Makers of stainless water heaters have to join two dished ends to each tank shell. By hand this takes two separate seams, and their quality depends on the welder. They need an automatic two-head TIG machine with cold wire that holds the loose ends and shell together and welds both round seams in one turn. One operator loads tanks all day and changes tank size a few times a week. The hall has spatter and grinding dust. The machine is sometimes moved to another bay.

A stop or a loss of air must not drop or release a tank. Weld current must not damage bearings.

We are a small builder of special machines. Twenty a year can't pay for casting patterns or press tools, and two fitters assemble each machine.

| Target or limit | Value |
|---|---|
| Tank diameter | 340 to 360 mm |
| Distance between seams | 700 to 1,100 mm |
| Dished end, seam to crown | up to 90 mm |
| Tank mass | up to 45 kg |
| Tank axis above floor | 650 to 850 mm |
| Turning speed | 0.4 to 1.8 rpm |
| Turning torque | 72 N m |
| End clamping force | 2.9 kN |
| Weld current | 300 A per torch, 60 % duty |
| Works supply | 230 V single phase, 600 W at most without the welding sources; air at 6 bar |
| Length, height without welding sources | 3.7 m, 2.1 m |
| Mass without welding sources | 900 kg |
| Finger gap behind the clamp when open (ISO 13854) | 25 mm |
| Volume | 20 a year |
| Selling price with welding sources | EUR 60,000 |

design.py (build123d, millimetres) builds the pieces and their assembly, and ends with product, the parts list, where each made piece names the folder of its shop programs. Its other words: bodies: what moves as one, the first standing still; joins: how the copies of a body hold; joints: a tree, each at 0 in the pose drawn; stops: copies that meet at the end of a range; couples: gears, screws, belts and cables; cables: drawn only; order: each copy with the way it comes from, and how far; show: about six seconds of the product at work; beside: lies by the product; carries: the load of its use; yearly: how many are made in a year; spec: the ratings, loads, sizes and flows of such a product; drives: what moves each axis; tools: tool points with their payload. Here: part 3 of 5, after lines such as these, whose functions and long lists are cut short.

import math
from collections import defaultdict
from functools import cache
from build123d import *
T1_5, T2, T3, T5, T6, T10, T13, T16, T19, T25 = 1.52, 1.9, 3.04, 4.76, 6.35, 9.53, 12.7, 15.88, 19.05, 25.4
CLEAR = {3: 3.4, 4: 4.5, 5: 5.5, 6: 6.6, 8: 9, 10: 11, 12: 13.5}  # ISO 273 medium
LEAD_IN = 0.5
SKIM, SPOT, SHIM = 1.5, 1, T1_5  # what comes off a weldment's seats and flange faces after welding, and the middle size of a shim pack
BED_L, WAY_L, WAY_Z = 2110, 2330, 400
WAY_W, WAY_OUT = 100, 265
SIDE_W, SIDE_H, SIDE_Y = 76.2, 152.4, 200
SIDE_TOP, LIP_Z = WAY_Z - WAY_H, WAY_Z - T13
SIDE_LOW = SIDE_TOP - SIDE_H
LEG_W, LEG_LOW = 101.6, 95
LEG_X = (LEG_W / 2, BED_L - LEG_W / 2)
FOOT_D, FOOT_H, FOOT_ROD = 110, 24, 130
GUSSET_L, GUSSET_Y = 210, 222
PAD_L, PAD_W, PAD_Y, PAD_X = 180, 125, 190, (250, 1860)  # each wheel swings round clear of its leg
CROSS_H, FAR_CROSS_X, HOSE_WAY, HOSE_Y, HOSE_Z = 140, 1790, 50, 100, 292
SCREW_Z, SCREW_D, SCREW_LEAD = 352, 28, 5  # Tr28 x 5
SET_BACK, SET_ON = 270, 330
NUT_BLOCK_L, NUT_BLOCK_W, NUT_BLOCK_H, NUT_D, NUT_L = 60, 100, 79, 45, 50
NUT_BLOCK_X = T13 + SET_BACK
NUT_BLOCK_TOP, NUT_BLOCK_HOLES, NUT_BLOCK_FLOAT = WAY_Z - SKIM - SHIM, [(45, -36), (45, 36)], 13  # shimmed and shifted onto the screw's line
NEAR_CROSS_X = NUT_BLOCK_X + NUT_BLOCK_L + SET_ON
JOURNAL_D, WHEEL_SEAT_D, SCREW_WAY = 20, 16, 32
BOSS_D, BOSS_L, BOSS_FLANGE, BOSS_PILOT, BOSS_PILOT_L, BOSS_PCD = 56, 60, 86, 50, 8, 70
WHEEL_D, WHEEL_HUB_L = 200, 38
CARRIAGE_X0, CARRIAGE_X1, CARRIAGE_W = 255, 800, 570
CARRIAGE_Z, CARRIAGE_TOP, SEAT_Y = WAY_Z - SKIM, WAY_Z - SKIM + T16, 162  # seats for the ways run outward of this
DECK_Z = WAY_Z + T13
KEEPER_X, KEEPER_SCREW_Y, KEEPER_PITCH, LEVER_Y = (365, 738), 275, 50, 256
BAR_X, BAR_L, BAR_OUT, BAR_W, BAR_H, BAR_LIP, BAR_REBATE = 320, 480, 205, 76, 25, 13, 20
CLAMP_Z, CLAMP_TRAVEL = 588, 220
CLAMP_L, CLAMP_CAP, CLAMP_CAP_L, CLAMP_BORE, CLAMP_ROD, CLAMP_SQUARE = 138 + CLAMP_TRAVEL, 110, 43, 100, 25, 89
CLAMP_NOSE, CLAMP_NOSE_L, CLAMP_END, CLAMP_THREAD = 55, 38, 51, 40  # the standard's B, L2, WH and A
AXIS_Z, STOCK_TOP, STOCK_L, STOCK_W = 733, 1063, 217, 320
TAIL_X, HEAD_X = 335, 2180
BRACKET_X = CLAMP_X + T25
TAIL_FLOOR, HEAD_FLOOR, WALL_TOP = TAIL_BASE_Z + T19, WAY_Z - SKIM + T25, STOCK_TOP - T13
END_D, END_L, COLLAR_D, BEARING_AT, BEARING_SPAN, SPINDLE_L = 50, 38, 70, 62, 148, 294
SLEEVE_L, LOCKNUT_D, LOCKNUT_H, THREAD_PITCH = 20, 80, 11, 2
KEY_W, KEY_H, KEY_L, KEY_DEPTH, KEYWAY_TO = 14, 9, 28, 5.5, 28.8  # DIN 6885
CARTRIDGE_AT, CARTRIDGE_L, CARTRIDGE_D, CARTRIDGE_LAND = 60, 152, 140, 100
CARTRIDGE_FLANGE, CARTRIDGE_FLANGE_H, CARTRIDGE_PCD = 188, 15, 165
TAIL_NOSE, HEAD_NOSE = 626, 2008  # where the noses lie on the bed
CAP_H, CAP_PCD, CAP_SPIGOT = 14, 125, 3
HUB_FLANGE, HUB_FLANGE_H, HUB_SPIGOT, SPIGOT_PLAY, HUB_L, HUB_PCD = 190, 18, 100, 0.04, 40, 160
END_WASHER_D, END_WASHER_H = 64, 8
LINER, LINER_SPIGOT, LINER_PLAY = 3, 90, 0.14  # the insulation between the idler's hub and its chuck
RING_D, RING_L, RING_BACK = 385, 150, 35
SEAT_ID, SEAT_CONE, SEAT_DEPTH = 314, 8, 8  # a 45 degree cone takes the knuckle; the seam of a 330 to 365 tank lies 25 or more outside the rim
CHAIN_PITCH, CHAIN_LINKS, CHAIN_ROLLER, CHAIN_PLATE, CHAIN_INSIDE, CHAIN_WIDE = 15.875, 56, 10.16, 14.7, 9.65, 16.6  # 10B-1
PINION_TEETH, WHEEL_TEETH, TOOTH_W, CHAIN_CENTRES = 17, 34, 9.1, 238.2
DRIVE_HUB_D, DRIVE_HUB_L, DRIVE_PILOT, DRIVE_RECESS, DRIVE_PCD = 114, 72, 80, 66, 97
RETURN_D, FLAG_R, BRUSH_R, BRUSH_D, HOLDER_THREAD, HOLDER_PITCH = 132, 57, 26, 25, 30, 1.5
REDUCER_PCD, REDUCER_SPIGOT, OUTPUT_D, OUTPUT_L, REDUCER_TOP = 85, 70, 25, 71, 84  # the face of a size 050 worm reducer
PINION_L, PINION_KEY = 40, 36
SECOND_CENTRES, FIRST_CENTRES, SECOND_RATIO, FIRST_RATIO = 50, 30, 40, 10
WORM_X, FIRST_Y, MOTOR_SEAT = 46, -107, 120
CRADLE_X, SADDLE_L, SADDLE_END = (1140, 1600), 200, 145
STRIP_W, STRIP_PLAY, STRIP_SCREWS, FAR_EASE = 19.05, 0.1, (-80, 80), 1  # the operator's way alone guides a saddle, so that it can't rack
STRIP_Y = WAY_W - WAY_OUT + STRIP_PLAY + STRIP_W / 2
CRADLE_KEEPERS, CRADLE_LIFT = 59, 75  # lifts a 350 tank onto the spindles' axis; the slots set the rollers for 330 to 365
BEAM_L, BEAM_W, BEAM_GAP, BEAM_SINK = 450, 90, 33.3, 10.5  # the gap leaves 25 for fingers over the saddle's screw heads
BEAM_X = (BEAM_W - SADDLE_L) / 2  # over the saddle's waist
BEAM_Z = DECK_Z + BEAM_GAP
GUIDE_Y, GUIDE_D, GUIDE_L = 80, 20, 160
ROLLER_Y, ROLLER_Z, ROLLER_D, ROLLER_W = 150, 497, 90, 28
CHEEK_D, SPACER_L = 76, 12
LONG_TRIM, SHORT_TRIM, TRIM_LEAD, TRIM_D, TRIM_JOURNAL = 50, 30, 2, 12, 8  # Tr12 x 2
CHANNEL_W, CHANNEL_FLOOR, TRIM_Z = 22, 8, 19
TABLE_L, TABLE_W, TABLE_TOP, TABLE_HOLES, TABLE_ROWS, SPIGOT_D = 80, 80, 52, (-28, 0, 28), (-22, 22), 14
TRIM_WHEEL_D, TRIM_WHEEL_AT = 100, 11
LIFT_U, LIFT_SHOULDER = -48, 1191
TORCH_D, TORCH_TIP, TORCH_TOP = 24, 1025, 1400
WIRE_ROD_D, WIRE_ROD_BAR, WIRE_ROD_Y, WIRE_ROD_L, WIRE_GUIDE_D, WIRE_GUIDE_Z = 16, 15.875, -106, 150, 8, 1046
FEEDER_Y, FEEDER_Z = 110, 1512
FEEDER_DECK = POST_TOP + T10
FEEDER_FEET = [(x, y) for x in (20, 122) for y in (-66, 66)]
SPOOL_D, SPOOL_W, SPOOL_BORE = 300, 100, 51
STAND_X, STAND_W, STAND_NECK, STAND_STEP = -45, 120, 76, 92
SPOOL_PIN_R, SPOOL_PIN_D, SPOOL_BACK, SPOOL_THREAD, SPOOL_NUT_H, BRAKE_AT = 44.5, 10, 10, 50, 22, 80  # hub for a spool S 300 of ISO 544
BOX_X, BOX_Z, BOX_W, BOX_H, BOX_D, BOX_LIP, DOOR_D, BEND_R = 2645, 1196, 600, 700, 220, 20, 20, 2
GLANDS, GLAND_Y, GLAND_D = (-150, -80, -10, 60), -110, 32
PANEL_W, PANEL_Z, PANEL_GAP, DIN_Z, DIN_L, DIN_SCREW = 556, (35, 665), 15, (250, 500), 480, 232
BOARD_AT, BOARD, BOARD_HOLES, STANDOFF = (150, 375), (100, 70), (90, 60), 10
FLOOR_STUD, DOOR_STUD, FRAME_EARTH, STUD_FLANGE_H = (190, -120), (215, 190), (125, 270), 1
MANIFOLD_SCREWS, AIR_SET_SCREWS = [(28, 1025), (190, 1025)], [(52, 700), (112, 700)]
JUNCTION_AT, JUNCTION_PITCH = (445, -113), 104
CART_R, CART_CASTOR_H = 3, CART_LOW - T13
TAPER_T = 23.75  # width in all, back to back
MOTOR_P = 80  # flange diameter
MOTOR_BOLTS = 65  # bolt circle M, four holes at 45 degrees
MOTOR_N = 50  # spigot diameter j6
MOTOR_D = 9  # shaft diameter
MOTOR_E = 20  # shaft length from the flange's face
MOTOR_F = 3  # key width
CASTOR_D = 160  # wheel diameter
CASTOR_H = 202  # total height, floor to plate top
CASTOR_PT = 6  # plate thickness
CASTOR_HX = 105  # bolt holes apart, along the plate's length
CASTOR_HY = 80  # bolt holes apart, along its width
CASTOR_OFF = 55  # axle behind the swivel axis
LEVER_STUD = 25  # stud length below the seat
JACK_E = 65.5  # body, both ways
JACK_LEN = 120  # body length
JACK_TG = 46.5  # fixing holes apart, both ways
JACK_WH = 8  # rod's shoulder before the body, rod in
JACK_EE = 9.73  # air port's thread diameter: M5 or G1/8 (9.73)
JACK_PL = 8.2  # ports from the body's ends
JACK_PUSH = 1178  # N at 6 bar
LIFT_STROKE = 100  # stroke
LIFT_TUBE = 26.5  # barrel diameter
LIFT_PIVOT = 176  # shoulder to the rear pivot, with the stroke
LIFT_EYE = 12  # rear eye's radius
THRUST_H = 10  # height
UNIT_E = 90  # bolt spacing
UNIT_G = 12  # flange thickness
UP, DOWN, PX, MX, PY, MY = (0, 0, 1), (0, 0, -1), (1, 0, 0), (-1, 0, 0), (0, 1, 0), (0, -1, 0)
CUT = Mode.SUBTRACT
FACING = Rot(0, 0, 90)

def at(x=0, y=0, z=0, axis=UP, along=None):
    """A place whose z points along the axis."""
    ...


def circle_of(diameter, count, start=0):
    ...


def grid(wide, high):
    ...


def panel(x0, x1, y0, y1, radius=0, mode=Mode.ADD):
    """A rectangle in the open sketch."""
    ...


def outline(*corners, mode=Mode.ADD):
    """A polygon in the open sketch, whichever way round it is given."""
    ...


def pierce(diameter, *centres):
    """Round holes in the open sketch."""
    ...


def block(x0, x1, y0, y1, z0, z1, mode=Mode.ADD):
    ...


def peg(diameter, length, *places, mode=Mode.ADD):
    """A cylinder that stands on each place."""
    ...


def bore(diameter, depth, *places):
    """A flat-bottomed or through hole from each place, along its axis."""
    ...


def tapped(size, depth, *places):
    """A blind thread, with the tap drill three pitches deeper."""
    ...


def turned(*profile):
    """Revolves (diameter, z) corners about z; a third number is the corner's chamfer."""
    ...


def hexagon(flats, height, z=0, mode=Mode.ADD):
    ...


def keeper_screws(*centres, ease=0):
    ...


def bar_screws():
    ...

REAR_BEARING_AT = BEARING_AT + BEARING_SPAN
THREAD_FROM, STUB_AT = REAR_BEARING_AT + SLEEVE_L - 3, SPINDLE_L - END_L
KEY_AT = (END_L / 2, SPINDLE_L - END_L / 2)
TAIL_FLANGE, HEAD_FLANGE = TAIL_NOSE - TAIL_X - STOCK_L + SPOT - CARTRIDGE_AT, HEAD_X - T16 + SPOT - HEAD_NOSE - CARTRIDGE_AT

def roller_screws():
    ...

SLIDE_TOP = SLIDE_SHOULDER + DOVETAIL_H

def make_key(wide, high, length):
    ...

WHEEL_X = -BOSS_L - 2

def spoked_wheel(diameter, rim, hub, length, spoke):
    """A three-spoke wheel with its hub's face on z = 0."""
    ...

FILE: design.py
def make_handwheel():
    with BuildPart() as wheel:
        spoked_wheel(WHEEL_D, 24, 40, WHEEL_HUB_L, 14)
        peg(16, 20, at(0, WHEEL_D / 2 - 12, WHEEL_HUB_L - 3))
        tapped(8, 12, at(0, WHEEL_D / 2 - 12, WHEEL_HUB_L + 17, DOWN))
        bore(WHEEL_SEAT_D, WHEEL_HUB_L, at())
        block(0, WHEEL_SEAT_D / 2 + 2.3, -2.5, 2.5, 0, WHEEL_HUB_L, CUT)
    return wheel.part


def make_handwheel_grip():
    with BuildPart() as grip:
        turned((0, -11), (8, -11), (8, 0), (16, 0), (16, 14), (24, 55), (22, 78, 4), (0, 78))
    return grip.part


def make_trim_wheel():
    with BuildPart() as wheel:
        spoked_wheel(TRIM_WHEEL_D, 13, 24, 24, 7)
        bore(TRIM_JOURNAL, 24, at())
        bore(5, 14, at(0, 0, 6, PY))
    return wheel.part


def trim_screw(trim):
    half, journal = TABLE_L / 2 + trim, TRIM_JOURNAL - 0.04
    with BuildPart() as screw:
        turned((0, -half - TRIM_WHEEL_AT - 23), (journal, -half - TRIM_WHEEL_AT - 23, LEAD_IN), (journal, 0.1 - half), (TRIM_D, 0.1 - half), (TRIM_D, half - 0.1), (journal, half - 0.1), (journal, half + T10, LEAD_IN), (0, half + T10))
        block(-4, 4, 3, 5, -half - TRIM_WHEEL_AT - 12, -half - TRIM_WHEEL_AT, CUT)  # flat for the set screw
    return screw.part


def make_long_trim_screw():
    return trim_screw(LONG_TRIM)


def make_short_trim_screw():
    return trim_screw(SHORT_TRIM)


def make_trim_nut():
    with BuildPart() as nut:
        block(-11, 11, -10.5, 10.5, CHANNEL_FLOOR + 0.5, SLIDE_TOP)
        peg(SPIGOT_D + 0.02, 15, at(0, 0, SLIDE_TOP))
        bore(TRIM_D + 0.1, 22, at(-11, 0, TRIM_Z, PX))
    return nut.part


# Chain drive and reducer

PINION_R, WHEEL_R = (CHAIN_PITCH / 2 / math.sin(math.pi / teeth) for teeth in (PINION_TEETH, WHEEL_TEETH))
CHAIN_LEAN = math.asin((PINION_R - WHEEL_R) / CHAIN_CENTRES)
CHAIN_RUN = CHAIN_CENTRES * math.cos(CHAIN_LEAN) / CHAIN_PITCH


def chain_pins():
    """The pins' places, with the pinion at the origin and the wheel above it."""
    wrap, pins = WHEEL_TEETH * (0.5 - CHAIN_LEAN / math.pi), []
    on = lambda centre, radius, angle: Vector(radius * math.cos(angle), centre + radius * math.sin(angle))
    for link in range(CHAIN_LINKS):
        if link < CHAIN_RUN:
            pins.append(on(0, PINION_R, CHAIN_LEAN) + on(0, link * CHAIN_PITCH, CHAIN_LEAN + math.pi / 2))
        elif link < CHAIN_RUN + wrap:
            pins.append(on(CHAIN_CENTRES, WHEEL_R, CHAIN_LEAN + (link - CHAIN_RUN) * math.tau / WHEEL_TEETH))
        elif link < 2 * CHAIN_RUN + wrap:
            pins.append(on(CHAIN_CENTRES, WHEEL_R, math.pi - CHAIN_LEAN) + on(0, (link - CHAIN_RUN - wrap) * CHAIN_PITCH, -CHAIN_LEAN - math.pi / 2))
        else:
            pins.append(on(0, PINION_R, CHAIN_LEAN + (link - CHAIN_LINKS) * math.tau / PINION_TEETH))
    return pins


def make_chain():
    pins = chain_pins()
    with BuildPart() as chain:
        with BuildSketch(Plane.XY.offset(CHAIN_INSIDE / 2), Plane.XY.offset(-CHAIN_WIDE / 2)):
            with Locations(*pins):
                Circle(CHAIN_PLATE / 2)
            with Locations(*[Location((a + b) / 2, (0, 0, math.degrees(math.atan2(b.Y - a.Y, b.X - a.X)))) for a, b in zip(pins, pins[1:] + pins[:1])]):
                Rectangle(CHAIN_PITCH - 6, CHAIN_PLATE - 4)
        extrude(amount=(CHAIN_WIDE - CHAIN_INSIDE) / 2)
        with Locations(*pins):
            Cylinder(CHAIN_ROLLER / 2, CHAIN_INSIDE)
    return chain.part


def sprocket_teeth(teeth, radius, first):
    with BuildSketch() as rim:
        Circle(radius + 3.5)
        with PolarLocations(radius, teeth, math.degrees(first)):
            Circle(CHAIN_ROLLER / 2 + 0.1, mode=CUT)
            outline((-2, -4.6), (5, -7.6), (5, 7.6), (-2, 4.6), mode=CUT)
    extrude(rim.sketch, TOOTH_W)


def make_chain_wheel():
    with BuildPart() as wheel:
        sprocket_teeth(WHEEL_TEETH, WHEEL_R, CHAIN_LEAN - CHAIN_RUN * math.tau / WHEEL_TEETH)
        bore(DRIVE_PILOT, TOOTH_W, at())
        bore(CLEAR[8], TOOTH_W, *[at(x, y) for x, y in circle_of(DRIVE_PCD, 4, 45)])
    return wheel.part


def make_chain_pinion():
    with BuildPart() as pinion:
        sprocket_teeth(PINION_TEETH, PINION_R, CHAIN_LEAN)
        peg(60, PINION_L, at())
        bore(OUTPUT_D, PINION_L, at())
        block(0, OUTPUT_D / 2 + 3.3, -4, 4, 0, PINION_L, CUT)
        bore(6, 30, at(0, 0, PINION_L / 2, PX))
    return pinion.part


def reducer_train(part, play=0):
    """The turning parts; the origin is where the output leaves the case."""
    if part == "output":
        peg(OUTPUT_D + 2 * play, OUTPUT_L + 80, at(-OUTPUT_L, 0, 0, PX))
        peg(79 + 40 * play, 26 + 2 * play, at(WORM_X - 13 - play, 0, 0, PX))
    elif part == "worm":
        peg(20 + 2 * play, 175 + 2 * play, at(WORM_X, 50 + play, SECOND_CENTRES, MY))
        peg(43 + 40 * play, 16 + 2 * play, at(WORM_X, FIRST_Y + 8 + play, SECOND_CENTRES, MY))
    else:
        peg(16 + 2 * play, 70, at(WORM_X + FIRST_CENTRES, FIRST_Y, 22 - play))
        peg(26 + 2 * play, 6 + 2 * play, at(WORM_X + FIRST_CENTRES, FIRST_Y, 86 - play))
        peg(22 + 2 * play, MOTOR_SEAT - 94 + play, at(WORM_X + FIRST_CENTRES, FIRST_Y, 90 - play))


def make_reducer_output():
    with BuildPart() as shaft:
        reducer_train("output")
        with Locations(at(PINION_FACE - REDUCER_X + PINION_L / 2, OUTPUT_D / 2 - 4, 0, PX)):
            add(make_key(8, 7, PINION_KEY), mode=CUT)
    return shaft.part


def make_reducer_worm():
    with BuildPart() as shaft:
        reducer_train("worm")
    return shaft.part


def make_reducer_input():
    x = WORM_X + FIRST_CENTRES
    with BuildPart() as shaft:
        reducer_train("input")
        bore(MOTOR_D, MOTOR_E + 1, at(x, FIRST_Y, MOTOR_SEAT, DOWN))
        block(x - MOTOR_F / 2, x + MOTOR_F / 2, FIRST_Y - 6, FIRST_Y + 6, MOTOR_SEAT - MOTOR_E - 1, MOTOR_SEAT, CUT)
    return shaft.part


def make_reducer_case():
    x = WORM_X + FIRST_CENTRES
    with BuildPart() as rooms:
        for part in ("output", "worm", "input"):
            reducer_train(part, 0.05)
    with BuildPart() as case:
        block(0, 2 * WORM_X, -60, 60, -60, REDUCER_TOP)
        fillet(case.edges().filter_by(Axis.X), 10)
        block(12, 104, FIRST_Y - 28, FIRST_Y + 28, 12, 82)
        peg(56, 22, at(WORM_X, -58, SECOND_CENTRES, MY))
        peg(REDUCER_SPIGOT, 3, at(0, 0, 0, MX))
        peg(40, 32, at(x, FIRST_Y, 82))
        peg(MOTOR_P, 8, at(x, FIRST_Y, MOTOR_SEAT - 8))
        add(rooms.part, mode=CUT)
        bore(MOTOR_N, 4, at(x, FIRST_Y, MOTOR_SEAT, DOWN))
        bore(CLEAR[5], 8, *[at(x + dx, FIRST_Y + dy, MOTOR_SEAT, DOWN) for dx, dy in circle_of(MOTOR_BOLTS, 4, 45)])
        bore(8, 14, *[at(0, y, z, PX) for y, z in circle_of(REDUCER_PCD, 4, 45)])
    return case.part


def make_brush_holder():
    with BuildPart() as holder:
        turned((BRUSH_D + 0.1, -BRUSH_REACH + 3), (HOLDER_THREAD - 2, -BRUSH_REACH + 3), (HOLDER_THREAD - 2, -12), (HOLDER_THREAD, -12), (HOLDER_THREAD, 0), (0, 0), (0, -BRUSH_REACH + 40), (BRUSH_D + 0.1, -BRUSH_REACH + 40))
        peg(HOLDER_THREAD + 4, 3, at())
        hexagon(24, 12)
    return holder.part


def make_return_brush():
    with BuildPart() as brush:
        peg(BRUSH_D, 40, at(0, 0, -BRUSH_REACH))
    return brush.part


def make_home_switch():
    with BuildPart() as switch:
        turned((0, -SWITCH_REACH), (12, -SWITCH_REACH, 0.5), (12, 16), (8, 16), (8, 24), (0, 24))
        hexagon(17, 4)
    return switch.part


def make_cable_lug():
    with BuildPart() as lug:
        with BuildSketch():
            Circle(11)
            panel(-9, 9, 0, 22)
            pierce(8.4, (0, 0))
        extrude(amount=3)
        peg(15, 22, at(0, 18, 7.6, PY))
    return lug.part


# Air


def make_clamp_cylinder():
    with BuildPart() as cylinder:
        with BuildSketch(Plane.XY.offset(-CLAMP_CAP_L), Plane.XY.offset(-CLAMP_L)):
            RectangleRounded(CLAMP_CAP, CLAMP_CAP, 8)
        extrude(amount=CLAMP_CAP_L)
        peg(CLAMP_BORE + 7, CLAMP_L, at(0, 0, -CLAMP_L))
        peg(9, CLAMP_L, *[at(x, y, -CLAMP_L) for x, y in grid(CLAMP_SQUARE, CLAMP_SQUARE)])
        peg(CLAMP_NOSE, CLAMP_NOSE_L, at())
        bore(CLAMP_BORE, CLAMP_L - 2 * CLAMP_CAP_L, at(0, 0, -CLAMP_CAP_L, DOWN))
        bore(CLAMP_ROD + 0.1, 100, at(0, 0, -CLAMP_CAP_L))
        bore(10, 16, *[at(x, y, z, way) for x, y in grid(CLAMP_SQUARE, CLAMP_SQUARE) for z, way in ((0, DOWN), (-CLAMP_L, UP))])
        for z in CLAMP_PORTS:
            bore(20.96, 11, at(0, CLAMP_CAP / 2, z, MY))
        with Locations(*[(CLAMP_SQUARE / 2 - 10, CLAMP_SQUARE / 2 + 2, z) for z in CLAMP_REEDS]):
            Box(14, 10, 28)  # reed switches
    return cylinder.part


def make_clamp_rod():
    back, piston, tip = CLAMP_CAP_L - CLAMP_L, -CLAMP_CAP_L - CLAMP_TRAVEL, CLAMP_END + CLAMP_THREAD
    with BuildPart() as rod:
        turned((0, back), (CLAMP_BORE - 0.2, back), (CLAMP_BORE - 0.2, piston), (CLAMP_ROD, piston), (CLAMP_ROD, CLAMP_END), (20, CLAMP_END), (20, tip, 1), (0, tip))
    return rod.part


REED_LEAD = (LIFT_TUBE / 2 + 5, 0, 26)
REED_Z = LIFT_SHOULDER + (LIFT_PIVOT - LIFT_EYE - LIFT_STROKE - REED_LEAD[2]) / 2  # level with the piston's magnet when the torch is down


def make_reed_switch():
    with BuildPart() as switch:
        peg(LIFT_TUBE + 3, 10, at())
        block(0, LIFT_TUBE / 2 + 9, -4, 4, 0, REED_LEAD[2])
        bore(LIFT_TUBE, REED_LEAD[2], at())
        block(-LIFT_TUBE, 0, 0.7 - LIFT_TUBE / 2, LIFT_TUBE / 2 - 0.7, 0, 10, CUT)
    return switch.part


def speed_elbow(thread, body):
    with BuildPart() as elbow:
        turned((0, 1 - thread / 2), (thread, 1 - thread / 2), (thread, 0), (body, 0), (body, 1.2 * body, 1), (0.5 * body, 1.2 * body), (0.5 * body, 1.9 * body, 1), (0, 1.9 * body))
        peg(14, body / 2 + 14, at(0, 0, 0.65 * body, PX))
    return elbow.part


def make_large_elbow():
    with BuildPart() as elbow:
        add(speed_elbow(20.96, 24))
        peg(8, 24, at(0, 0, 36, PX))  # pilot line of the check valve inside
        peg(10, 17, at(0, 0, 18, MX))  # bleed button
    return elbow.part


def make_small_elbow():
    return speed_elbow(9.73, 15)


def make_jack_elbow():
    with BuildPart() as elbow:
        add(make_small_elbow())
        peg(7.5, 18.5, at(14, 0, 10))  # the second needle: one sets the rise and the other the fall
    return elbow.part


CHECK_H = 25


def make_check_valve():
    """It sits in a cradle cylinder's port, with the elbow screwed into it."""
    with BuildPart() as valve:
        turned((0, 1 - JACK_EE / 2), (JACK_EE, 1 - JACK_EE / 2), (JACK_EE, 0), (16, 0), (16, CHECK_H, 1), (0, CHECK_H))
        peg(8, 20, at(0, 0, CHECK_H / 2, MY))  # pilot line
        bore(JACK_EE, 7, at(0, 0, CHECK_H, DOWN))
    return valve.part


def make_silencer():
    with BuildPart() as silencer:
        turned((0, -5), (JACK_EE, -5), (JACK_EE, 0), (11, 0), (11, 4), (8, 18), (0, 18))
        hexagon(13, 4)
    return silencer.part


def make_hand_valve():
    with BuildPart() as valve:
        block(-26, 26, -12, 85, -7, 0)
        block(-26, 34, 80, 124, -7, 48)
        bore(6, 7, at(-15, 0, 0, DOWN), at(15, 0, 0, DOWN))
    return valve.part


def make_hand_valve_lever():
    with BuildPart() as lever:
        peg(36, 26, at(-12, 124, 20, PY))
        peg(20, 52, at(-12, 140, 20, (-1, 0.3, 0), UP))
    return lever.part


def make_hand_valve_knob():
    with BuildPart() as knob:
        turned((0, 0), (38, 0), (34, 28, 3), (0, 28))
    return knob.part


def make_hand_valve_gauge():
    with BuildPart() as gauge:
        peg(12, 28, at(26, 124, 20, PY))
        with Locations(Location(Plane((42, 142, 22), z_dir=(0.5, 0.75, 0.45)))):
            Cylinder(27, 22, align=(Align.CENTER, Align.CENTER, Align.MIN))
    return gauge.part


def make_valve_manifold():
    with BuildPart() as manifold:
        block(8, 320, 1008, 1042, 0, 44)
        for k in range(4):
            block(24 + 31 * k, 52 + 31 * k, 955, 1008, 6, 62)
        bore(CLEAR[6], 44, *[at(x, z) for x, z in MANIFOLD_SCREWS])
    return manifold.part


AIR_BOWLS, AIR_OUT = (72, 160), 44


def make_air_set():
    with BuildPart() as body:
        block(36, 128, 670, 712, 0, 3)
        block(42, 196, 625, 680, 0, 74)
        peg(42, 62, at(196, 650, AIR_OUT, PX))
        peg(46, 20, at(AIR_BOWLS[0], 660, 74))
        bore(CLEAR[6], 3, *[at(x, z) for x, z in AIR_SET_SCREWS])
    return body.part


def make_dump_valve():
    with BuildPart() as valve:
        block(2, 42, 628, 680, AIR_OUT - 24, AIR_OUT + 24)
        peg(16, 6, at(-4, 660, AIR_OUT, PX))
        block(7, 37, 680, 712, AIR_OUT - 11, AIR_OUT + 11)  # coil
        block(11, 33, 686, 708, AIR_OUT + 11, AIR_OUT + 36)  # plug
        peg(18, 36, at(22, 628, AIR_OUT, MY))  # silencer
    return valve.part


def make_air_set_bowl():
    with BuildPart() as bowl:
        turned((0, 0), (58, 0), (58, 115, 12), (14, 115), (14, 135), (0, 135))
    return bowl.part


def make_air_set_knob():
    with BuildPart() as knob:
        turned((0, 0), (50, 0), (50, 22), (40, 26), (40, 66, 4), (0, 66))
    return knob.part


# Torch, feeder and spool


def make_torch():
    with BuildPart() as torch:
        turned((0, 46), (TORCH_D, 46, 1), (TORCH_D, 165, 2), (16, 165), (16, TORCH_TOP - TORCH_TIP, 2), (0, TORCH_TOP - TORCH_TIP))
    return torch.part


def make_torch_nozzle():
    with BuildPart() as nozzle:
        turned((0, 0), (2.4, 4), (2.4, 20), (11, 20), (11, 6), (15, 6), (22, 22), (22, 46), (0, 46))
    return nozzle.part


def make_wire_guide():
    with BuildPart() as guide:
        peg(WIRE_GUIDE_D - 0.1, 72, at(0, -24, 0, PY))
        with BuildSketch(Plane.XZ.offset(-48)):
            Circle(2.5)
        with BuildSketch(Plane.XZ.offset(WIRE_ROD_Y + 14)):
            with Locations((0, TORCH_TIP + 3 - WIRE_GUIDE_Z)):
                Circle(1.5)
        loft()
    return guide.part


WIRE_X, WIRE_Z, ROLL_D, HANDLE_Z, OUTLET_L = 118, 21, 40, 111, 82


def make_feeder_case():
    foot = FEEDER_DECK - FEEDER_Z
    with BuildPart() as case:
        peg(160, 44, at(14, 0, 0, PX))
        chamfer(case.edges(), 6)
        peg(112, 14, at(5, 0, 0, PX))
        peg(44, 8, at(0, 0, 0, PX))
        peg(18, 10, at(0, 44, 0, PX), at(0, -44, 0, PX))
        peg(146, 40, at(56, 0, 0, PX))
        block(92, 106, -82, 82, foot, 84)
        block(8, 134, -78, 78, foot, foot + 8)
        block(40, 96, -40, 40, foot, -50)
        block(106, 130, -82, -46, -10, 100)
        block(106, 130, 46, 82, -10, 100)
        bore(12.1, 60, at(106, 0, 0, MX))
        bore(CLEAR[8], 8, *[at(x, y, foot) for x, y in FEEDER_FEET])
        bore(3, 164, at(WIRE_X, -82, WIRE_Z, PY))
        block(106, 130, -46, 46, 72, 90)  # pressure arm
        peg(34, 14, at(WIRE_X - 7, 0, ROLL_D / 2 + 18, PX))
        block(106, 111, -8, 8, 30, 72)
        block(110, 126, -82, 82, 100, 122)
        bore(8, 14, at(WIRE_X, -82, HANDLE_Z, PY))
        bore(12, 12, at(WIRE_X, -82, WIRE_Z, PY))
    return case.part


def make_feed_roll():
    with BuildPart() as roll:
        turned((0, 46), (12, 46), (12, WIRE_X - 7), (ROLL_D, WIRE_X - 7), (ROLL_D, WIRE_X - 1), (ROLL_D - 1.6, WIRE_X), (ROLL_D, WIRE_X + 1), (ROLL_D, WIRE_X + 7), (20, WIRE_X + 7), (20, WIRE_X + 15, 1), (0, WIRE_X + 15))
    return roll.part


def make_feeder_handle():
    with BuildPart() as handle:
        turned((0, -12), (8, -12), (8, 0), (20, 0), (28, 14), (28, 60, 4), (0, 60))
    return handle.part


def make_feeder_outlet():
    with BuildPart() as outlet:
        turned((3, -10), (12, -10), (12, 0), (22, 0), (22, 36, 2), (16, 36), (16, OUTLET_L, 2), (3, OUTLET_L))
    return outlet.part

def make_spool():
    with BuildPart() as spool:
        turned((SPOOL_BORE, 0), (SPOOL_D, 0, 1), (SPOOL_D, 5), (200, 5), (200, SPOOL_W - 5), (SPOOL_D, SPOOL_W - 5), (SPOOL_D, SPOOL_W, 1), (SPOOL_BORE, SPOOL_W))
        bore(26, SPOOL_W, *[at(x, y) for x, y in circle_of(140, 4, 20)])
        bore(SPOOL_PIN_D + 1, 20, at(0, -SPOOL_PIN_R))
    return spool.part


def make_spool_axle():
    with BuildPart() as axle:
        turned((0, STAND_X), (63, STAND_X, 1), (63, -SPOOL_BACK, 1), (30, -SPOOL_BACK), (30, BRAKE_AT), (40, BRAKE_AT), (40, BRAKE_AT + 20), (0, BRAKE_AT + 20))
        tapped(12, 20, at(0, 0, STAND_X))
    return axle.part


def make_spool_hub():
    body, end = SPOOL_BORE - 0.5, SPOOL_W + SPOOL_NUT_H
    with BuildPart() as hub:
        turned((30.1, -SPOOL_BACK), (110, -SPOOL_BACK, 2), (110, 0), (body, 0), (body, SPOOL_W - 5), (SPOOL_THREAD, SPOOL_W - 5), (SPOOL_THREAD, end, 1.5), (40.2, end), (40.2, BRAKE_AT), (30.1, BRAKE_AT))
        peg(SPOOL_PIN_D, 15, at(0, -SPOOL_PIN_R))
    return hub.part


def make_spool_nut():
    with BuildPart() as nut:
        turned((SPOOL_THREAD, 0), (84, 0), (84, SPOOL_NUT_H - 2, 2), (SPOOL_THREAD, SPOOL_NUT_H - 2))
        bore(20, SPOOL_NUT_H, *[at(x, y, 4) for x, y in circle_of(92, 6)])
    return nut.part


# Electrics


def make_junction_box():
    with BuildPart() as box:
        block(-42, 42, -40, 40, 0, 76)
        fillet(box.edges().filter_by(Axis.Z), 5)
        block(-JUNCTION_PITCH / 2 - 7, JUNCTION_PITCH / 2 + 7, -30, 10, 0, 3)
        peg(20, 20, at(-42, 24, 16, MX))
        block(-39, 39, -37, 37, 3, 73, CUT)
        bore(CLEAR[5], 3, at(-JUNCTION_PITCH / 2), at(JUNCTION_PITCH / 2))
    return box.part


def control_stem():
    turned((0, -16), (22, -16), (22, 0), (29.5, 0), (29.5, 9, 1.5), (0, 9))


def make_selector():
    with BuildPart() as head:
        control_stem()
        with Locations(Location((0, 0, 17), (0, 0, -20))):
            Box(8, 32, 16)
    return head.part


def make_push_button():
    with BuildPart() as head:
        control_stem()
        peg(22.5, 14, at())
    return head.part


def make_speed_knob():
    with BuildPart() as head:
        turned((0, -16), (22, -16), (22, 0), (50, 0), (50, 4), (34, 6), (30, 28, 2), (0, 28))
    return head.part


def make_stop_button():
    with BuildPart() as head:
        control_stem()
        turned((0, 9), (20, 9), (20, 20), (40, 20), (40, 34, 5), (0, 36))
    return head.part


def make_contact_block():
    with BuildPart() as back:
        block(-15, 15, -20, 20, -48, -T1_5)
        bore(22, 16, at(0, 0, -T1_5, DOWN))
    return back.part


def make_door_lock():
    with BuildPart() as lock:
        with BuildSketch():
            panel(-13, 13, -100, 18, 6)
        extrude(amount=5)
        peg(22, 18, at(axis=DOWN))
        bore(10.1, 40, at(0, 0, -20))
    return lock.part


def make_door_handle():
    with BuildPart() as handle:
        block(-8, 8, -92, 10, 5, 13)
        peg(10, 5 + DOOR_D + T1_5 + 4, at(0, 0, 5, DOWN))
    return handle.part


def make_door_cam():
    with BuildPart() as cam:
        block(-40, 9, -9, 9, -DOOR_D - T1_5 - 4, -DOOR_D - T1_5)
        peg(16, DOOR_D + T1_5 - 18, at(0, 0, -18, DOWN))
        bore(10, 40, at(0, 0, -40))
    return cam.part


def make_hinge_pin_half():
    with BuildPart() as half:
        turned((0, -30), (12, -30, 3), (12, 0), (7, 0), (7, 22, 1), (0, 22))
        block(-6, -2, 0, 20, -27, 0)
    return half.part


def make_hinge_socket_half():
    with BuildPart() as half:
        peg(12, 30, at())
        block(-6, -2, -16, 0, 0, 27)
        bore(7.1, 24, at())
    return half.part


def make_din_rail():
    with BuildPart() as rail:
        block(-DIN_L / 2, DIN_L / 2, -13.5, 13.5, 0, 7.5)
        block(-DIN_L / 2, DIN_L / 2, -17.5, 17.5, 6.5, 7.5)
        block(-DIN_L / 2, DIN_L / 2, -12.5, 12.5, 1, 7.5, CUT)
        bore(CLEAR[5], 1, at(-DIN_SCREW), at(DIN_SCREW))
    return rail.part


def make_rail_unit(wide, high, deep):
    """A unit that snaps on the 35 mm rail of EN 60715, with a terminal ledge above and below."""
    with BuildPart() as unit:
        block(-wide / 2, wide / 2, -high / 2, high / 2, 3, 0.7 * deep)
        block(-wide / 2, wide / 2, -0.3 * high, 0.3 * high, 3, deep)
        block(-wide / 2, wide / 2, -17.5, 17.5, 6.5, 7.5, CUT)
        block(-wide / 2, wide / 2, -16.9, 16.9, 3, 7.5, CUT)
    return unit.part


def make_earth_stud():
    with BuildPart() as stud:
        turned((0, 0), (6.5, 0), (6.5, STUD_FLANGE_H), (5, STUD_FLANGE_H), (5, 12, 0.4), (0, 12))
    return stud.part


def make_standoff():
    with BuildPart() as post:
        hexagon(5.5, STANDOFF)
        peg(3, 6, at(axis=DOWN))
        bore(3, 7, at(0, 0, STANDOFF, DOWN))
    return post.part


def make_mains_plug():
    with BuildPart() as plug:
        turned((0, 0), (24, 0), (36, 30), (52, 44), (52, 82), (43.5, 82), (43.5, 118), (39, 118), (39, 84), (0, 84))
        peg(5, 32, *[at(x, y, 84) for x, y in circle_of(17, 3)])
    return plug.part


def make_gland():
    with BuildPart() as gland:
        turned((0, -11), (GLAND_D, -11), (GLAND_D, 0), (36, 0), (36, 22), (28, 32), (0, 32))
        hexagon(36, 7)
        bore(22, 43, at(0, 0, -11))
    return gland.part


def make_gland_nut():
    with BuildPart() as nut:
        hexagon(41, 7)
        bore(GLAND_D, 7, at())
    return nut.part


# On the carts; the fronts look along -x

SOURCE_L, SOURCE_W, SOURCE_H, SOURCE_FEET = 450, 340, 490, 14
TANK_L, TANK_W, TANK_H = 430, 316, 290


def make_power_source():
    top = SOURCE_FEET + SOURCE_H
    with BuildPart() as case:
        block(0, SOURCE_L, -SOURCE_W / 2, SOURCE_W / 2, SOURCE_FEET, top)
        fillet(case.edges().filter_by(Axis.X), 8)
        block(0, 10, 20 - SOURCE_W / 2, SOURCE_W / 2 - 20, SOURCE_FEET + 10, top - 14, CUT)
        peg(30, SOURCE_FEET, *[at(SOURCE_L / 2 + x, y) for x, y in grid(SOURCE_L - 70, SOURCE_W - 60)])
        for x in (50, 230):
            with BuildSketch(Plane.YZ.offset(x)):
                panel(-80, 80, top - 30, top + 48, 14)
                panel(-69, 69, top - 30, top + 37, 5, CUT)
            extrude(amount=14)
        for y in (-SOURCE_W / 2, SOURCE_W / 2):
            with Locations(*[(x, y, 190) for x in range(90, 400, 36)]):
                Box(12, 6, 250, mode=CUT)  # louvres
    return case.part


def make_power_source_panel():
    with BuildPart() as front:
        block(6, 10, 20 - SOURCE_W / 2, SOURCE_W / 2 - 20, SOURCE_FEET + 10, SOURCE_FEET + SOURCE_H - 14)
        peg(46, 26, *[at(6, y, 112, MX) for y in (-80, 80)])
        block(1, 6, 75, 140, 450, 482)  # meter
    return front.part


def make_power_source_knob():
    with BuildPart() as knob:
        turned((0, 0), (30, 0), (30, 3), (22, 4), (20, 22, 2), (0, 22))
    return knob.part


def make_power_source_switch():
    with BuildPart() as switch:
        hexagon(16, 3)
        peg(12, 10, at())
        peg(6, 20, at(0, 0, 6, (0.4, 0, 1)))
    return switch.part


def make_cooler_tank():
    with BuildPart() as tank:
        block(0, TANK_L, -TANK_W / 2, TANK_W / 2, 0, TANK_H)
        fillet(tank.edges().filter_by(Axis.Z), 10)
        block(2, TANK_L - 2, 12 - TANK_W / 2, TANK_W / 2 - 12, 2, TANK_H - 3, CUT)
        block(-3, 0, -55, 55, 150, 205)
        with BuildSketch(Plane.YZ.offset(-9)):
            panel(-50, 50, 120, 185, 14)
            panel(-43, 43, 127, 178, 8, CUT)
        extrude(amount=7)  # drop handle
        peg(56, 30, at(45, 115, TANK_H))
    return tank.part


def make_cooler_pump():
    with BuildPart() as pump:
        peg(132, 190, at(90, 70, TANK_H + 96, MY))
        chamfer(pump.edges(), 14)
        peg(84, 36, at(90, -118, TANK_H + 96, MY))
        block(45, 135, -80, 30, TANK_H, TANK_H + 50)
    return pump.part


def make_cooler_radiator():
    with BuildPart() as radiator:
        block(300, 380, -150, 110, TANK_H, TANK_H + 330)
        peg(230, 40, at(300, -20, TANK_H + 180, MX))
        bore(214, 34, at(260, -20, TANK_H + 180, PX))
        peg(70, 40, at(300, -20, TANK_H + 180, MX))
        with BuildSketch(Plane((260, -20, TANK_H + 180), PY, PX)):
            for radius in (85, 58):
                Circle(radius)
                Circle(radius - 6, mode=CUT)
            Rectangle(224, 6)
            Rectangle(6, 224)
        extrude(amount=4)  # fan guard
    return radiator.part


def make_cart_castor():
    with BuildPart() as fork:
        peg(10, 15, at())
        peg(42, 10, at(axis=DOWN))
        with BuildSketch(Plane.XZ):
            outline((-16, -10), (16, -10), (-12, 18 - CART_CASTOR_H), (-28, 18 - CART_CASTOR_H))
        extrude(amount=15, both=True)
        block(-50, 30, -12.5, 12.5, -CART_CASTOR_H, -12, CUT)
        peg(6, 30, at(-20, -15, 25 - CART_CASTOR_H, PY))
    return fork.part


def make_cart_wheel():
    with BuildPart() as wheel:
        turned((6.1, -12), (50, -12, 3), (50, 12, 3), (6.1, 12))
    return wheel.part


CHAIN_X = HEAD_NOSE + STUB_AT + DRIVE_HUB_L + TOOTH_W / 2
PINION_FACE, HEAD_BACK = CHAIN_X - TOOTH_W / 2, HEAD_X + STOCK_L
REDUCER_X, BUS_X = HEAD_BACK + T10, HEAD_BACK + T13
DISC_FACE = PINION_FACE + TOOTH_W + T13
BRUSH_REACH, SWITCH_REACH = BUS_X + T10 - DISC_FACE, BUS_X - DISC_FACE - 7  # the switch is set 1 from the screw's head
CLAMP_REEDS = (CLAMP_CAP_L + 21 - CLAMP_L, -CLAMP_CAP_L - 21)  # open, and run out with no tank
CLAMP_PORTS = (-CLAMP_CAP_L / 2, CLAMP_CAP_L / 2 - CLAMP_L)


# Where each copy stands, what it moves with, and the order in which it goes in

PLACES, BODIES, JOINS, STEPS = defaultdict(list), defaultdict(list), [], [[]]
JOINTS, STOPS, COUPLES, DRIVES, TOOLS = [], [], [], [], []
CARTS_COPIES, EARTHS, ELBOWS = [], defaultdict(list), {}


def way_of(place, way=UP):
    """A direction of that place, in the machine's frame."""
    return [round(v, 4) for v in (place * Pos(*way)).position - place.position]


def point_of(place, x=0, y=0, z=0):
    return [round(v, 4) for v in (place * Pos(x, y, z)).position]


def faced(vector):
    """A point or direction of the machine, as it stands on the floor."""
    return point_of(FACING, *vector)


def copy_of(piece, place, body):
    PLACES[piece].append(place)
    BODIES[body].append(name := f"{piece}-{len(PLACES[piece])}")
    return name


def step(names, way=UP, travel=150, path=None, in_place=None):
    how = {"in_place": in_place} if in_place else {"path": [faced(move) for move in path]} if path else {"from": faced(way), "travel": travel}
    STEPS[-1].append({"put": names, **how})
    return names


def put(piece, place, body="frame", way=None, travel=150, **more):
    """Fits one copy; it comes along its own z unless a way is given."""
    return step([copy_of(piece, place, body)], way or way_of(place), travel, **more)[0]


def put_unit(parts, way, travel=150, **more):
    """Fits the (piece, place, body) parts of one bought unit together."""
    return step([copy_of(*part) for part in parts], way, travel, **more)


def screws(piece, places, body="frame", travel=None, **more):
    places = list(places)
    return step([copy_of(piece, place, body) for place in places], way_of(places[0]), travel or int(piece.rpartition("x")[2]) + 5, **more)


def washers(piece, places, body="frame", travel=30):
    """Washers, sleeves and nuts."""
    return screws(piece, places, body, travel)


def weld(name, *others):
    JOINS.extend([name, other, "weld"] for other in others)  # MIG fillet welds
    return name


def begin_group():
    STEPS.append([])


def end_group(name, way=UP, travel=300, **more):
    steps = STEPS.pop()
    STEPS[-1].append({"group": name, "steps": steps})
    step(["@" + name], way, travel, **more)


def joint(name, kind, on, where, axis, span=None, **more):
    JOINTS.append({"name": name, "type": kind, "on": on, "moves": name, "at": faced(where), "axis": faced(axis), **({"range": span} if span else {}), **more})


def stop(name, value, *between):
    STOPS.append({"joint": name, "at": value, "between": between})


def tool(on, where, kilograms):
    TOOLS.append({"on": on, "at": faced(where), "payload_kg": kilograms})


def keepers(centres, body, levers, deck=DECK_Z, ease=0):
    """Hooks a plate under both ways; returns the clamp screws."""
    clamps = []
    for side in (-1, 1):
        for x in centres:
            put("Keeper", at(x, side * WAY_OUT + ease * (side > 0), WAY_Z, UP, (side, 0, 0)), body, (0, side, 0), 60)
    screws("Screw M8x30", [at(x, y, deck) for x, y in keeper_screws(*centres, ease=ease)], body)
    for x in centres:
        place = at(x, -LEVER_Y, LIP_Z - LEVER_STUD, DOWN, (-0.98, -0.2, 0))
        if levers:
            clamps += put_unit([("Lever insert", place, body), ("Lever", place, body)], DOWN, 40)[:1]
        else:
            screws("Bolt M10x25", [place], body)
    return clamps


def fit_bed():
    sides = [put("Bed side", at(T13, y, SIDE_LOW + SIDE_H / 2, PX), way=UP) for y in (-SIDE_Y, SIDE_Y)]
    tail = weld(put("Tail end plate", at(0, 0, SCREW_Z, PX), way=MX), *sides)
    head = weld(put("Head end plate", at(BED_L - T13, 0, SIDE_LOW, PX)), *sides)
    crosses = [weld(put("Cross plate", at(x, 0, SCREW_Z, PX), way=UP, travel=200), *sides) for x in (NEAR_CROSS_X, FAR_CROSS_X)]
    ways = []
    for side, tube in zip((-1, 1), sides):
        ways.append(weld(put("Way" if side < 0 else "Back way", at(T13, side * (WAY_OUT - WAY_W / 2), SIDE_TOP)), tube))
        for x in LEG_X:
            leg = weld(put("Leg", at(x, side * (SIDE_Y - SIDE_W / 2), LEG_LOW, UP, (side, 0, 0)), way=DOWN), tube)
            weld(put("Leg plate", at(x, side * SIDE_Y, LEG_LOW, DOWN)), leg)
        weld(put("Gusset", at(BED_L, side * GUSSET_Y + T10 / 2, SIDE_TOP, MY), way=PX, travel=250), head, ways[-1], leg)
        for x in PAD_X:
            weld(put("Castor pad", at(x, side * PAD_Y, SIDE_LOW, DOWN)), tube)
    for end, x, angles in zip(("tail", "head"), PAD_X, ((25, 340), (25, 10))):
        for side, hand, angle in zip((-1, 1), ("front", "back"), angles):
            place, swivel, wheel = at(x, side * PAD_Y, SIDE_LOW - T25), f"{end} {hand} castor", f"{end} {hand} wheel"
            fork = place * Rot(0, 0, angle)
            put_unit([("Castor plate", place, "frame"), ("Castor fork", fork, swivel), ("Castor wheel", fork, wheel)], DOWN)
            joint(swivel, "hinge", "frame", point_of(place), UP)
            joint(wheel, "hinge", swivel, point_of(fork, -CASTOR_OFF, 0, CASTOR_D / 2 - CASTOR_H), way_of(fork, PY))
            for dx, dy in grid(CASTOR_HX, CASTOR_HY):
                screws("Bolt M10x20", [place * at(dx, dy, -CASTOR_PT, DOWN)], path=[[0, 0, -22], [0, math.copysign(110, dy), 0]])
    for x in LEG_X:
        for y in (-SIDE_Y, SIDE_Y):
            put("Foot rod", at(x, y, FOOT_ROD + 2), way=DOWN)
            put("Nut M20", at(x, y, LEG_LOW), travel=50)  # on top, so that the foot winds up 34, and clears the floor by 30 on the castors
            put("Nut M20", at(x, y, FOOT_H), way=DOWN, travel=50)
            put("Foot pad", at(x, y), way=DOWN, travel=50)
    return tail, crosses[0], ways[0]


def fit_carriage(tail, cross, way):
    begin_group()
    plate = put("Carriage plate", at(z=CARRIAGE_Z), "length setting")
    weld(put("Cylinder bracket", at(BRACKET_X, 0, CLAMP_Z, PX), "length setting", UP), plate)
    put("Nut shim", at(NUT_BLOCK_X, 0, NUT_BLOCK_TOP), "length setting", DOWN)
    nut_block = put("Nut block", at(NUT_BLOCK_X, 0, SCREW_Z, PX), "length setting", DOWN)
    washers("Washer M10", [at(NUT_BLOCK_X + x, y, CARRIAGE_TOP) for x, y in NUT_BLOCK_HOLES], "length setting")
    screws("Screw M10x35", [at(NUT_BLOCK_X + x, y, CARRIAGE_TOP + 2) for x, y in NUT_BLOCK_HOLES], "length setting")  # tightened with the nut run back to the housing
    put("Way bar", at(BAR_X, BAR_OUT, DECK_Z), "length setting")
    put("Way bar", at(BAR_X + BAR_L, -BAR_OUT, DECK_Z, UP, MX), "length setting")
    screws("Screw M8x25", [at(x, y, DECK_Z + BAR_H - 10) for x, y in bar_screws()], "length setting")
    end_group("carriage")
    levers = keepers(KEEPER_X, "length setting", True, CARRIAGE_TOP)
    axis = at(0, 0, SCREW_Z, PX)
    screw, nut = put_unit([("Lead screw", axis, "handwheel"), ("Lead nut", axis * Pos(0, 0, NUT_BLOCK_X), "length setting")], MX, 750)
    screws("Set screw M8x12", [at(NUT_BLOCK_X + NUT_L / 2, 0, SCREW_Z - NUT_D / 2 - 12, DOWN)], "length setting")
    thrust = lambda place: put_unit([("Thrust housing washer", place, "frame"), ("Thrust balls", place, "frame"), ("Thrust shaft washer", place, "handwheel")], MX)
    thrust(at(BOSS_PILOT_L - THRUST_H, 0, SCREW_Z, PX))
    put("Screw housing", at(0, 0, SCREW_Z, MX))
    screws("Screw M6x20", [at(-10, y, SCREW_Z + z, MX) for y, z in circle_of(BOSS_PCD, 4, 45)])
    thrust(at(WHEEL_X + THRUST_H, 0, SCREW_Z, MX))
    unit = at(NEAR_CROSS_X + T13, 0, SCREW_Z, PX)
    put_unit([("Unit housing", unit, "frame"), ("Unit inner ring", unit, "handwheel")], PX, 60)
    washers("Washer M10", [unit * Pos(y, 0, UNIT_G) for y in (-UNIT_E / 2, UNIT_E / 2)])
    screws("Bolt M10x25", [unit * Pos(y, 0, UNIT_G + 2) for y in (-UNIT_E / 2, UNIT_E / 2)])  # tightened with the nut run up to this end
    put("Key 5x5x25", axis * Pos(WHEEL_SEAT_D / 2 - 3, 0, WHEEL_X - WHEEL_HUB_L / 2), "handwheel", PY, 20)
    wheel = at(WHEEL_X, 0, SCREW_Z, MX)
    put("Handwheel", wheel, "handwheel")
    put("Washer M12", wheel * Pos(0, 0, WHEEL_HUB_L), "handwheel", travel=40)
    put("Lock nut M12", wheel * Pos(0, 0, WHEEL_HUB_L + 2.5), "handwheel", travel=40)
    put("Handwheel grip", wheel * Pos(0, WHEEL_D / 2 - 12, WHEEL_HUB_L + 17), "handwheel", travel=40)
    turns = 360 / SCREW_LEAD
    joint("handwheel", "hinge", "frame", (0, 0, SCREW_Z), MX, [-SET_BACK * turns, SET_ON * turns], after={"cradle setting": CRADLE_ON})
    joint("length setting", "slide", "frame", (NUT_BLOCK_X, 0, SCREW_Z), PX, [-SET_BACK, SET_ON], after={"cradle setting": CRADLE_ON}, holds_by=[levers[0], way])
    COUPLES.append({"follows": "length setting", "drive": "handwheel", "ratio": 1 / turns, "between": [nut, screw], "unit": True})
    stop("length setting", -SET_BACK, nut_block, tail)
    stop("length setting", SET_ON, nut_block, cross)
    return plate


CRADLE_BACK, CRADLE_ON = CRADLE_X[0] - SADDLE_L / 2 - CARRIAGE_X1, CRADLE_X[1] - CRADLE_X[0] - SADDLE_L
JACK_PORTS = (JACK_PL, JACK_LEN - JACK_PL)


def fit_cradle(which, middle, body):
    lift, x, top = f"{which} cradle lift", middle + BEAM_X, BEAM_Z + T19
    begin_group()
    saddle = put("Saddle", at(middle, 0, WAY_Z), body)
    for y in (-GUIDE_Y, GUIDE_Y):
        JOINS.append([put("Guide bush", at(x, y, DECK_Z), body, travel=60), saddle, "press"])
    put("Guide strip", at(middle, STRIP_Y, WAY_Z, DOWN), body)
    screws("Screw M6x20", [at(middle + dx, STRIP_Y, DECK_Z) for dx in STRIP_SCREWS], body)
    jack = at(x, 0, WAY_Z - JACK_LEN, UP, PY)
    barrel, rod = put_unit([("Jack body", jack, body), ("Jack rod", jack, lift)], DOWN)
    screws("Screw M8x25", [at(x + dx, dy, DECK_Z) for dx, dy in grid(JACK_TG, JACK_TG)], body)
    lower, upper = (at(x + JACK_E / 2, 0, WAY_Z - JACK_LEN + z, PX, PY) for z in JACK_PORTS)
    put("Check valve", lower, body, travel=20)  # in the port, so that a torn hose drops no tank
    ELBOWS[lift] = [put("Jack elbow", lower * Pos(0, 0, CHECK_H), body, travel=20)]
    put("Silencer", upper, body, travel=20)  # no air drives the beam down onto fingers: it sinks by its own 115 N
    put("Jack spacer", at(x, 0, WAY_Z + JACK_WH), lift)
    for y in (-GUIDE_Y, GUIDE_Y):
        put("Guide rod", at(x, y, BEAM_Z, DOWN), lift, UP, GUIDE_L + 10)
    beam = put("Cradle beam", at(x, 0, BEAM_Z), lift)
    screws("Screw M10x25", [at(x, y, top - BEAM_SINK) for y in (-GUIDE_Y, GUIDE_Y)], lift, 40)
    screws("Screw M10x60", [at(x, 0, top - BEAM_SINK)], lift, 75)
    for side, hand in ((-1, "front"), (1, "back")):
        roller, axle = f"{which} {hand} roller", at(x + BEAM_W / 2, side * ROLLER_Y, ROLLER_Z, PX)
        begin_group()
        foot = put("Roller foot", at(x, side * ROLLER_Y, top), lift)
        weld(put("Roller cheek", axle * Pos(0, 0, -T16), lift, UP), foot)
        end_group(roller + " bracket")
        screws("Bolt M8x20", [at(x + dx, y, top + T6) for dx, y in roller_screws() if y * side > 0], lift)
        begin_group()
        wheel = put("Cradle roller", axle * Pos(0, 0, SPACER_L), roller)
        for z, way in ((SPACER_L, MX), (ROLLER_W + SPACER_L - 8, PX)):
            rings = put_unit([("Roller bearing outer", axle * Pos(0, 0, z), roller), ("Roller bearing inner", axle * Pos(0, 0, z), lift)], way, 30)
            JOINS.append([rings[0], wheel, "press"])
            if way == MX:
                put("Roller spacer", axle * Pos(0, 0, z + 8), lift, PX, 40)
        end_group(roller, PX, 60)
        put("Roller spacer", axle, lift, UP, 60)
        screws("Screw M12x55", [axle * Pos(0, 0, SPACER_L + ROLLER_W)], lift)
        joint(roller, "hinge", lift, point_of(axle), PX)
    end_group(which + " cradle")
    joint(lift, "slide", body, (x, 0, BEAM_Z), UP, [0, CRADLE_LIFT])
    DRIVES.append({"joint": lift, "by": [barrel, rod], "rated": JACK_PUSH / 2, "peak": JACK_PUSH, "speed": 50})
    tool(beam, (x, 0, top), 25)
    return saddle, keepers((middle - CRADLE_KEEPERS, middle + CRADLE_KEEPERS), body, body != "frame", ease=FAR_EASE)


def fit_spindle(nose, cartridge_piece, fixed, turning):
    """Builds a cartridge aside and bolts it into the front wall."""
    on = lambda s, way=UP: nose * at(0, 0, s, way)
    front, back = way_of(nose, DOWN), way_of(nose)
    begin_group()
    housing = put(cartridge_piece, on(CARTRIDGE_AT), fixed)

    def bearing(place, way):
        rings = put_unit([("Taper outer ring", place, fixed), ("Taper inner ring", place, turning)], way, 120)
        JOINS.append([rings[0], housing, "press"])
        return rings[1]

    def cap(place, label):
        begin_group()
        cover = put("Seal cap", place, fixed)
        JOINS.append([put("Lip seal", place * at(0, 0, CAP_H - 3, DOWN), fixed, travel=30), cover, "press"])
        end_group(f"{turning} {label} cap", way_of(place), 120)
        screws("Screw M6x25", [place * Pos(x, y, CAP_H) for x, y in circle_of(CAP_PCD, 4, 45)], fixed)

    inner = bearing(on(BEARING_AT + TAPER_T, DOWN), front)
    cap(on(CARTRIDGE_AT, DOWN), "front")
    shaft = put("Spindle", nose, turning, front, 300)
    JOINS.append([inner, shaft, "press"])
    JOINS.append([bearing(on(REAR_BEARING_AT - TAPER_T), back), shaft, "press"])
    put("Seal sleeve", on(REAR_BEARING_AT), turning, travel=100)
    cap(on(CARTRIDGE_AT + CARTRIDGE_L), "rear")
    for k in range(2):
        put("Spindle nut", on(REAR_BEARING_AT + SLEEVE_L + k * LOCKNUT_H), turning, travel=80)
    for s in KEY_AT[: 2 if turning == "spindle" else 1]:
        put("Key 14x9x28", nose * Pos(END_D / 2 - KEY_DEPTH, 0, s), turning, PY, 20)
    end_group(turning + " cartridge", front, 320)
    wall = CARTRIDGE_AT + (HEAD_FLANGE if turning == "spindle" else TAIL_FLANGE)
    screws("Screw M10x25", [nose * at(x, y, wall - CARTRIDGE_FLANGE_H, DOWN) for x, y in circle_of(CARTRIDGE_PCD, 6)], fixed, 220)
    hub = on(END_L, DOWN)
    put("Chuck hub" if turning == "spindle" else "Idler hub", hub, turning, travel=60)
    put("End washer", hub * Pos(0, 0, HUB_L), turning)
    screws("Bolt M12x30", [hub * Pos(0, 0, HUB_L + END_WASHER_H)], turning)  # the key takes the torque; every screw on a spindle goes in with thread locker
    if turning == "idler":
        put("Chuck liner", hub * Pos(0, 0, HUB_FLANGE_H), turning, travel=60)
    begin_group()
    face = hub * Pos(0, 0, HUB_FLANGE_H - SPOT)
    disc = put("Chuck disc", face, turning)
    if turning == "spindle":
        weld(put("Driving dog", face * Location(Plane((T19 / 2, 0, T13), PY, PX)) * Pos(0, 0, -T19), turning, front), disc)
    shell = weld(put("Chuck shell", face * Pos(0, 0, -RING_BACK), turning, travel=200), disc)
    weld(put("Chuck seat", face * Pos(0, 0, RING_L - RING_BACK - SEAT_DEPTH - T13), turning), shell)
    end_group(turning + " chuck", front, 100)
    put("Clamp ring", face * Pos(0, 0, T13), turning)
    heads = [face * Pos(x, y, T13 + T6) for x, y in circle_of(HUB_PCD, 6)]
    if turning == "idler":
        washers("Bolt sleeve", heads, turning, 200)
        heads = [head * Pos(0, 0, LINER) for head in heads]
    washers("Washer M12", heads, turning, 200)
    screws("Bolt M12x35" if turning == "spindle" else "Bolt M12x40", [head * Pos(0, 0, 2.5) for head in heads], turning, 200)
    joint(turning, "hinge", fixed, point_of(nose), PX)
    tool(shell, point_of(face, z=RING_L - RING_BACK), 50 if turning == "spindle" else 25)


def fit_housing(x, floor, base, front, rear, near_side, far_side, top, body):
    """Welds a stock's walls and top on its base; front and rear are (piece, x of its -x face)."""
    walls = [weld(put(piece, at(face, 0, AXIS_Z, PX), body, UP), base) for piece, face in (front, rear)]
    sides = [weld(put(piece, at(x, y, floor, MY), body, UP, 700), base, *walls) for piece, y in ((near_side, T6 - STOCK_W / 2), (far_side, STOCK_W / 2))]
    weld(put(top, at(x, 0, WALL_TOP), body), *walls, *sides)
    return walls
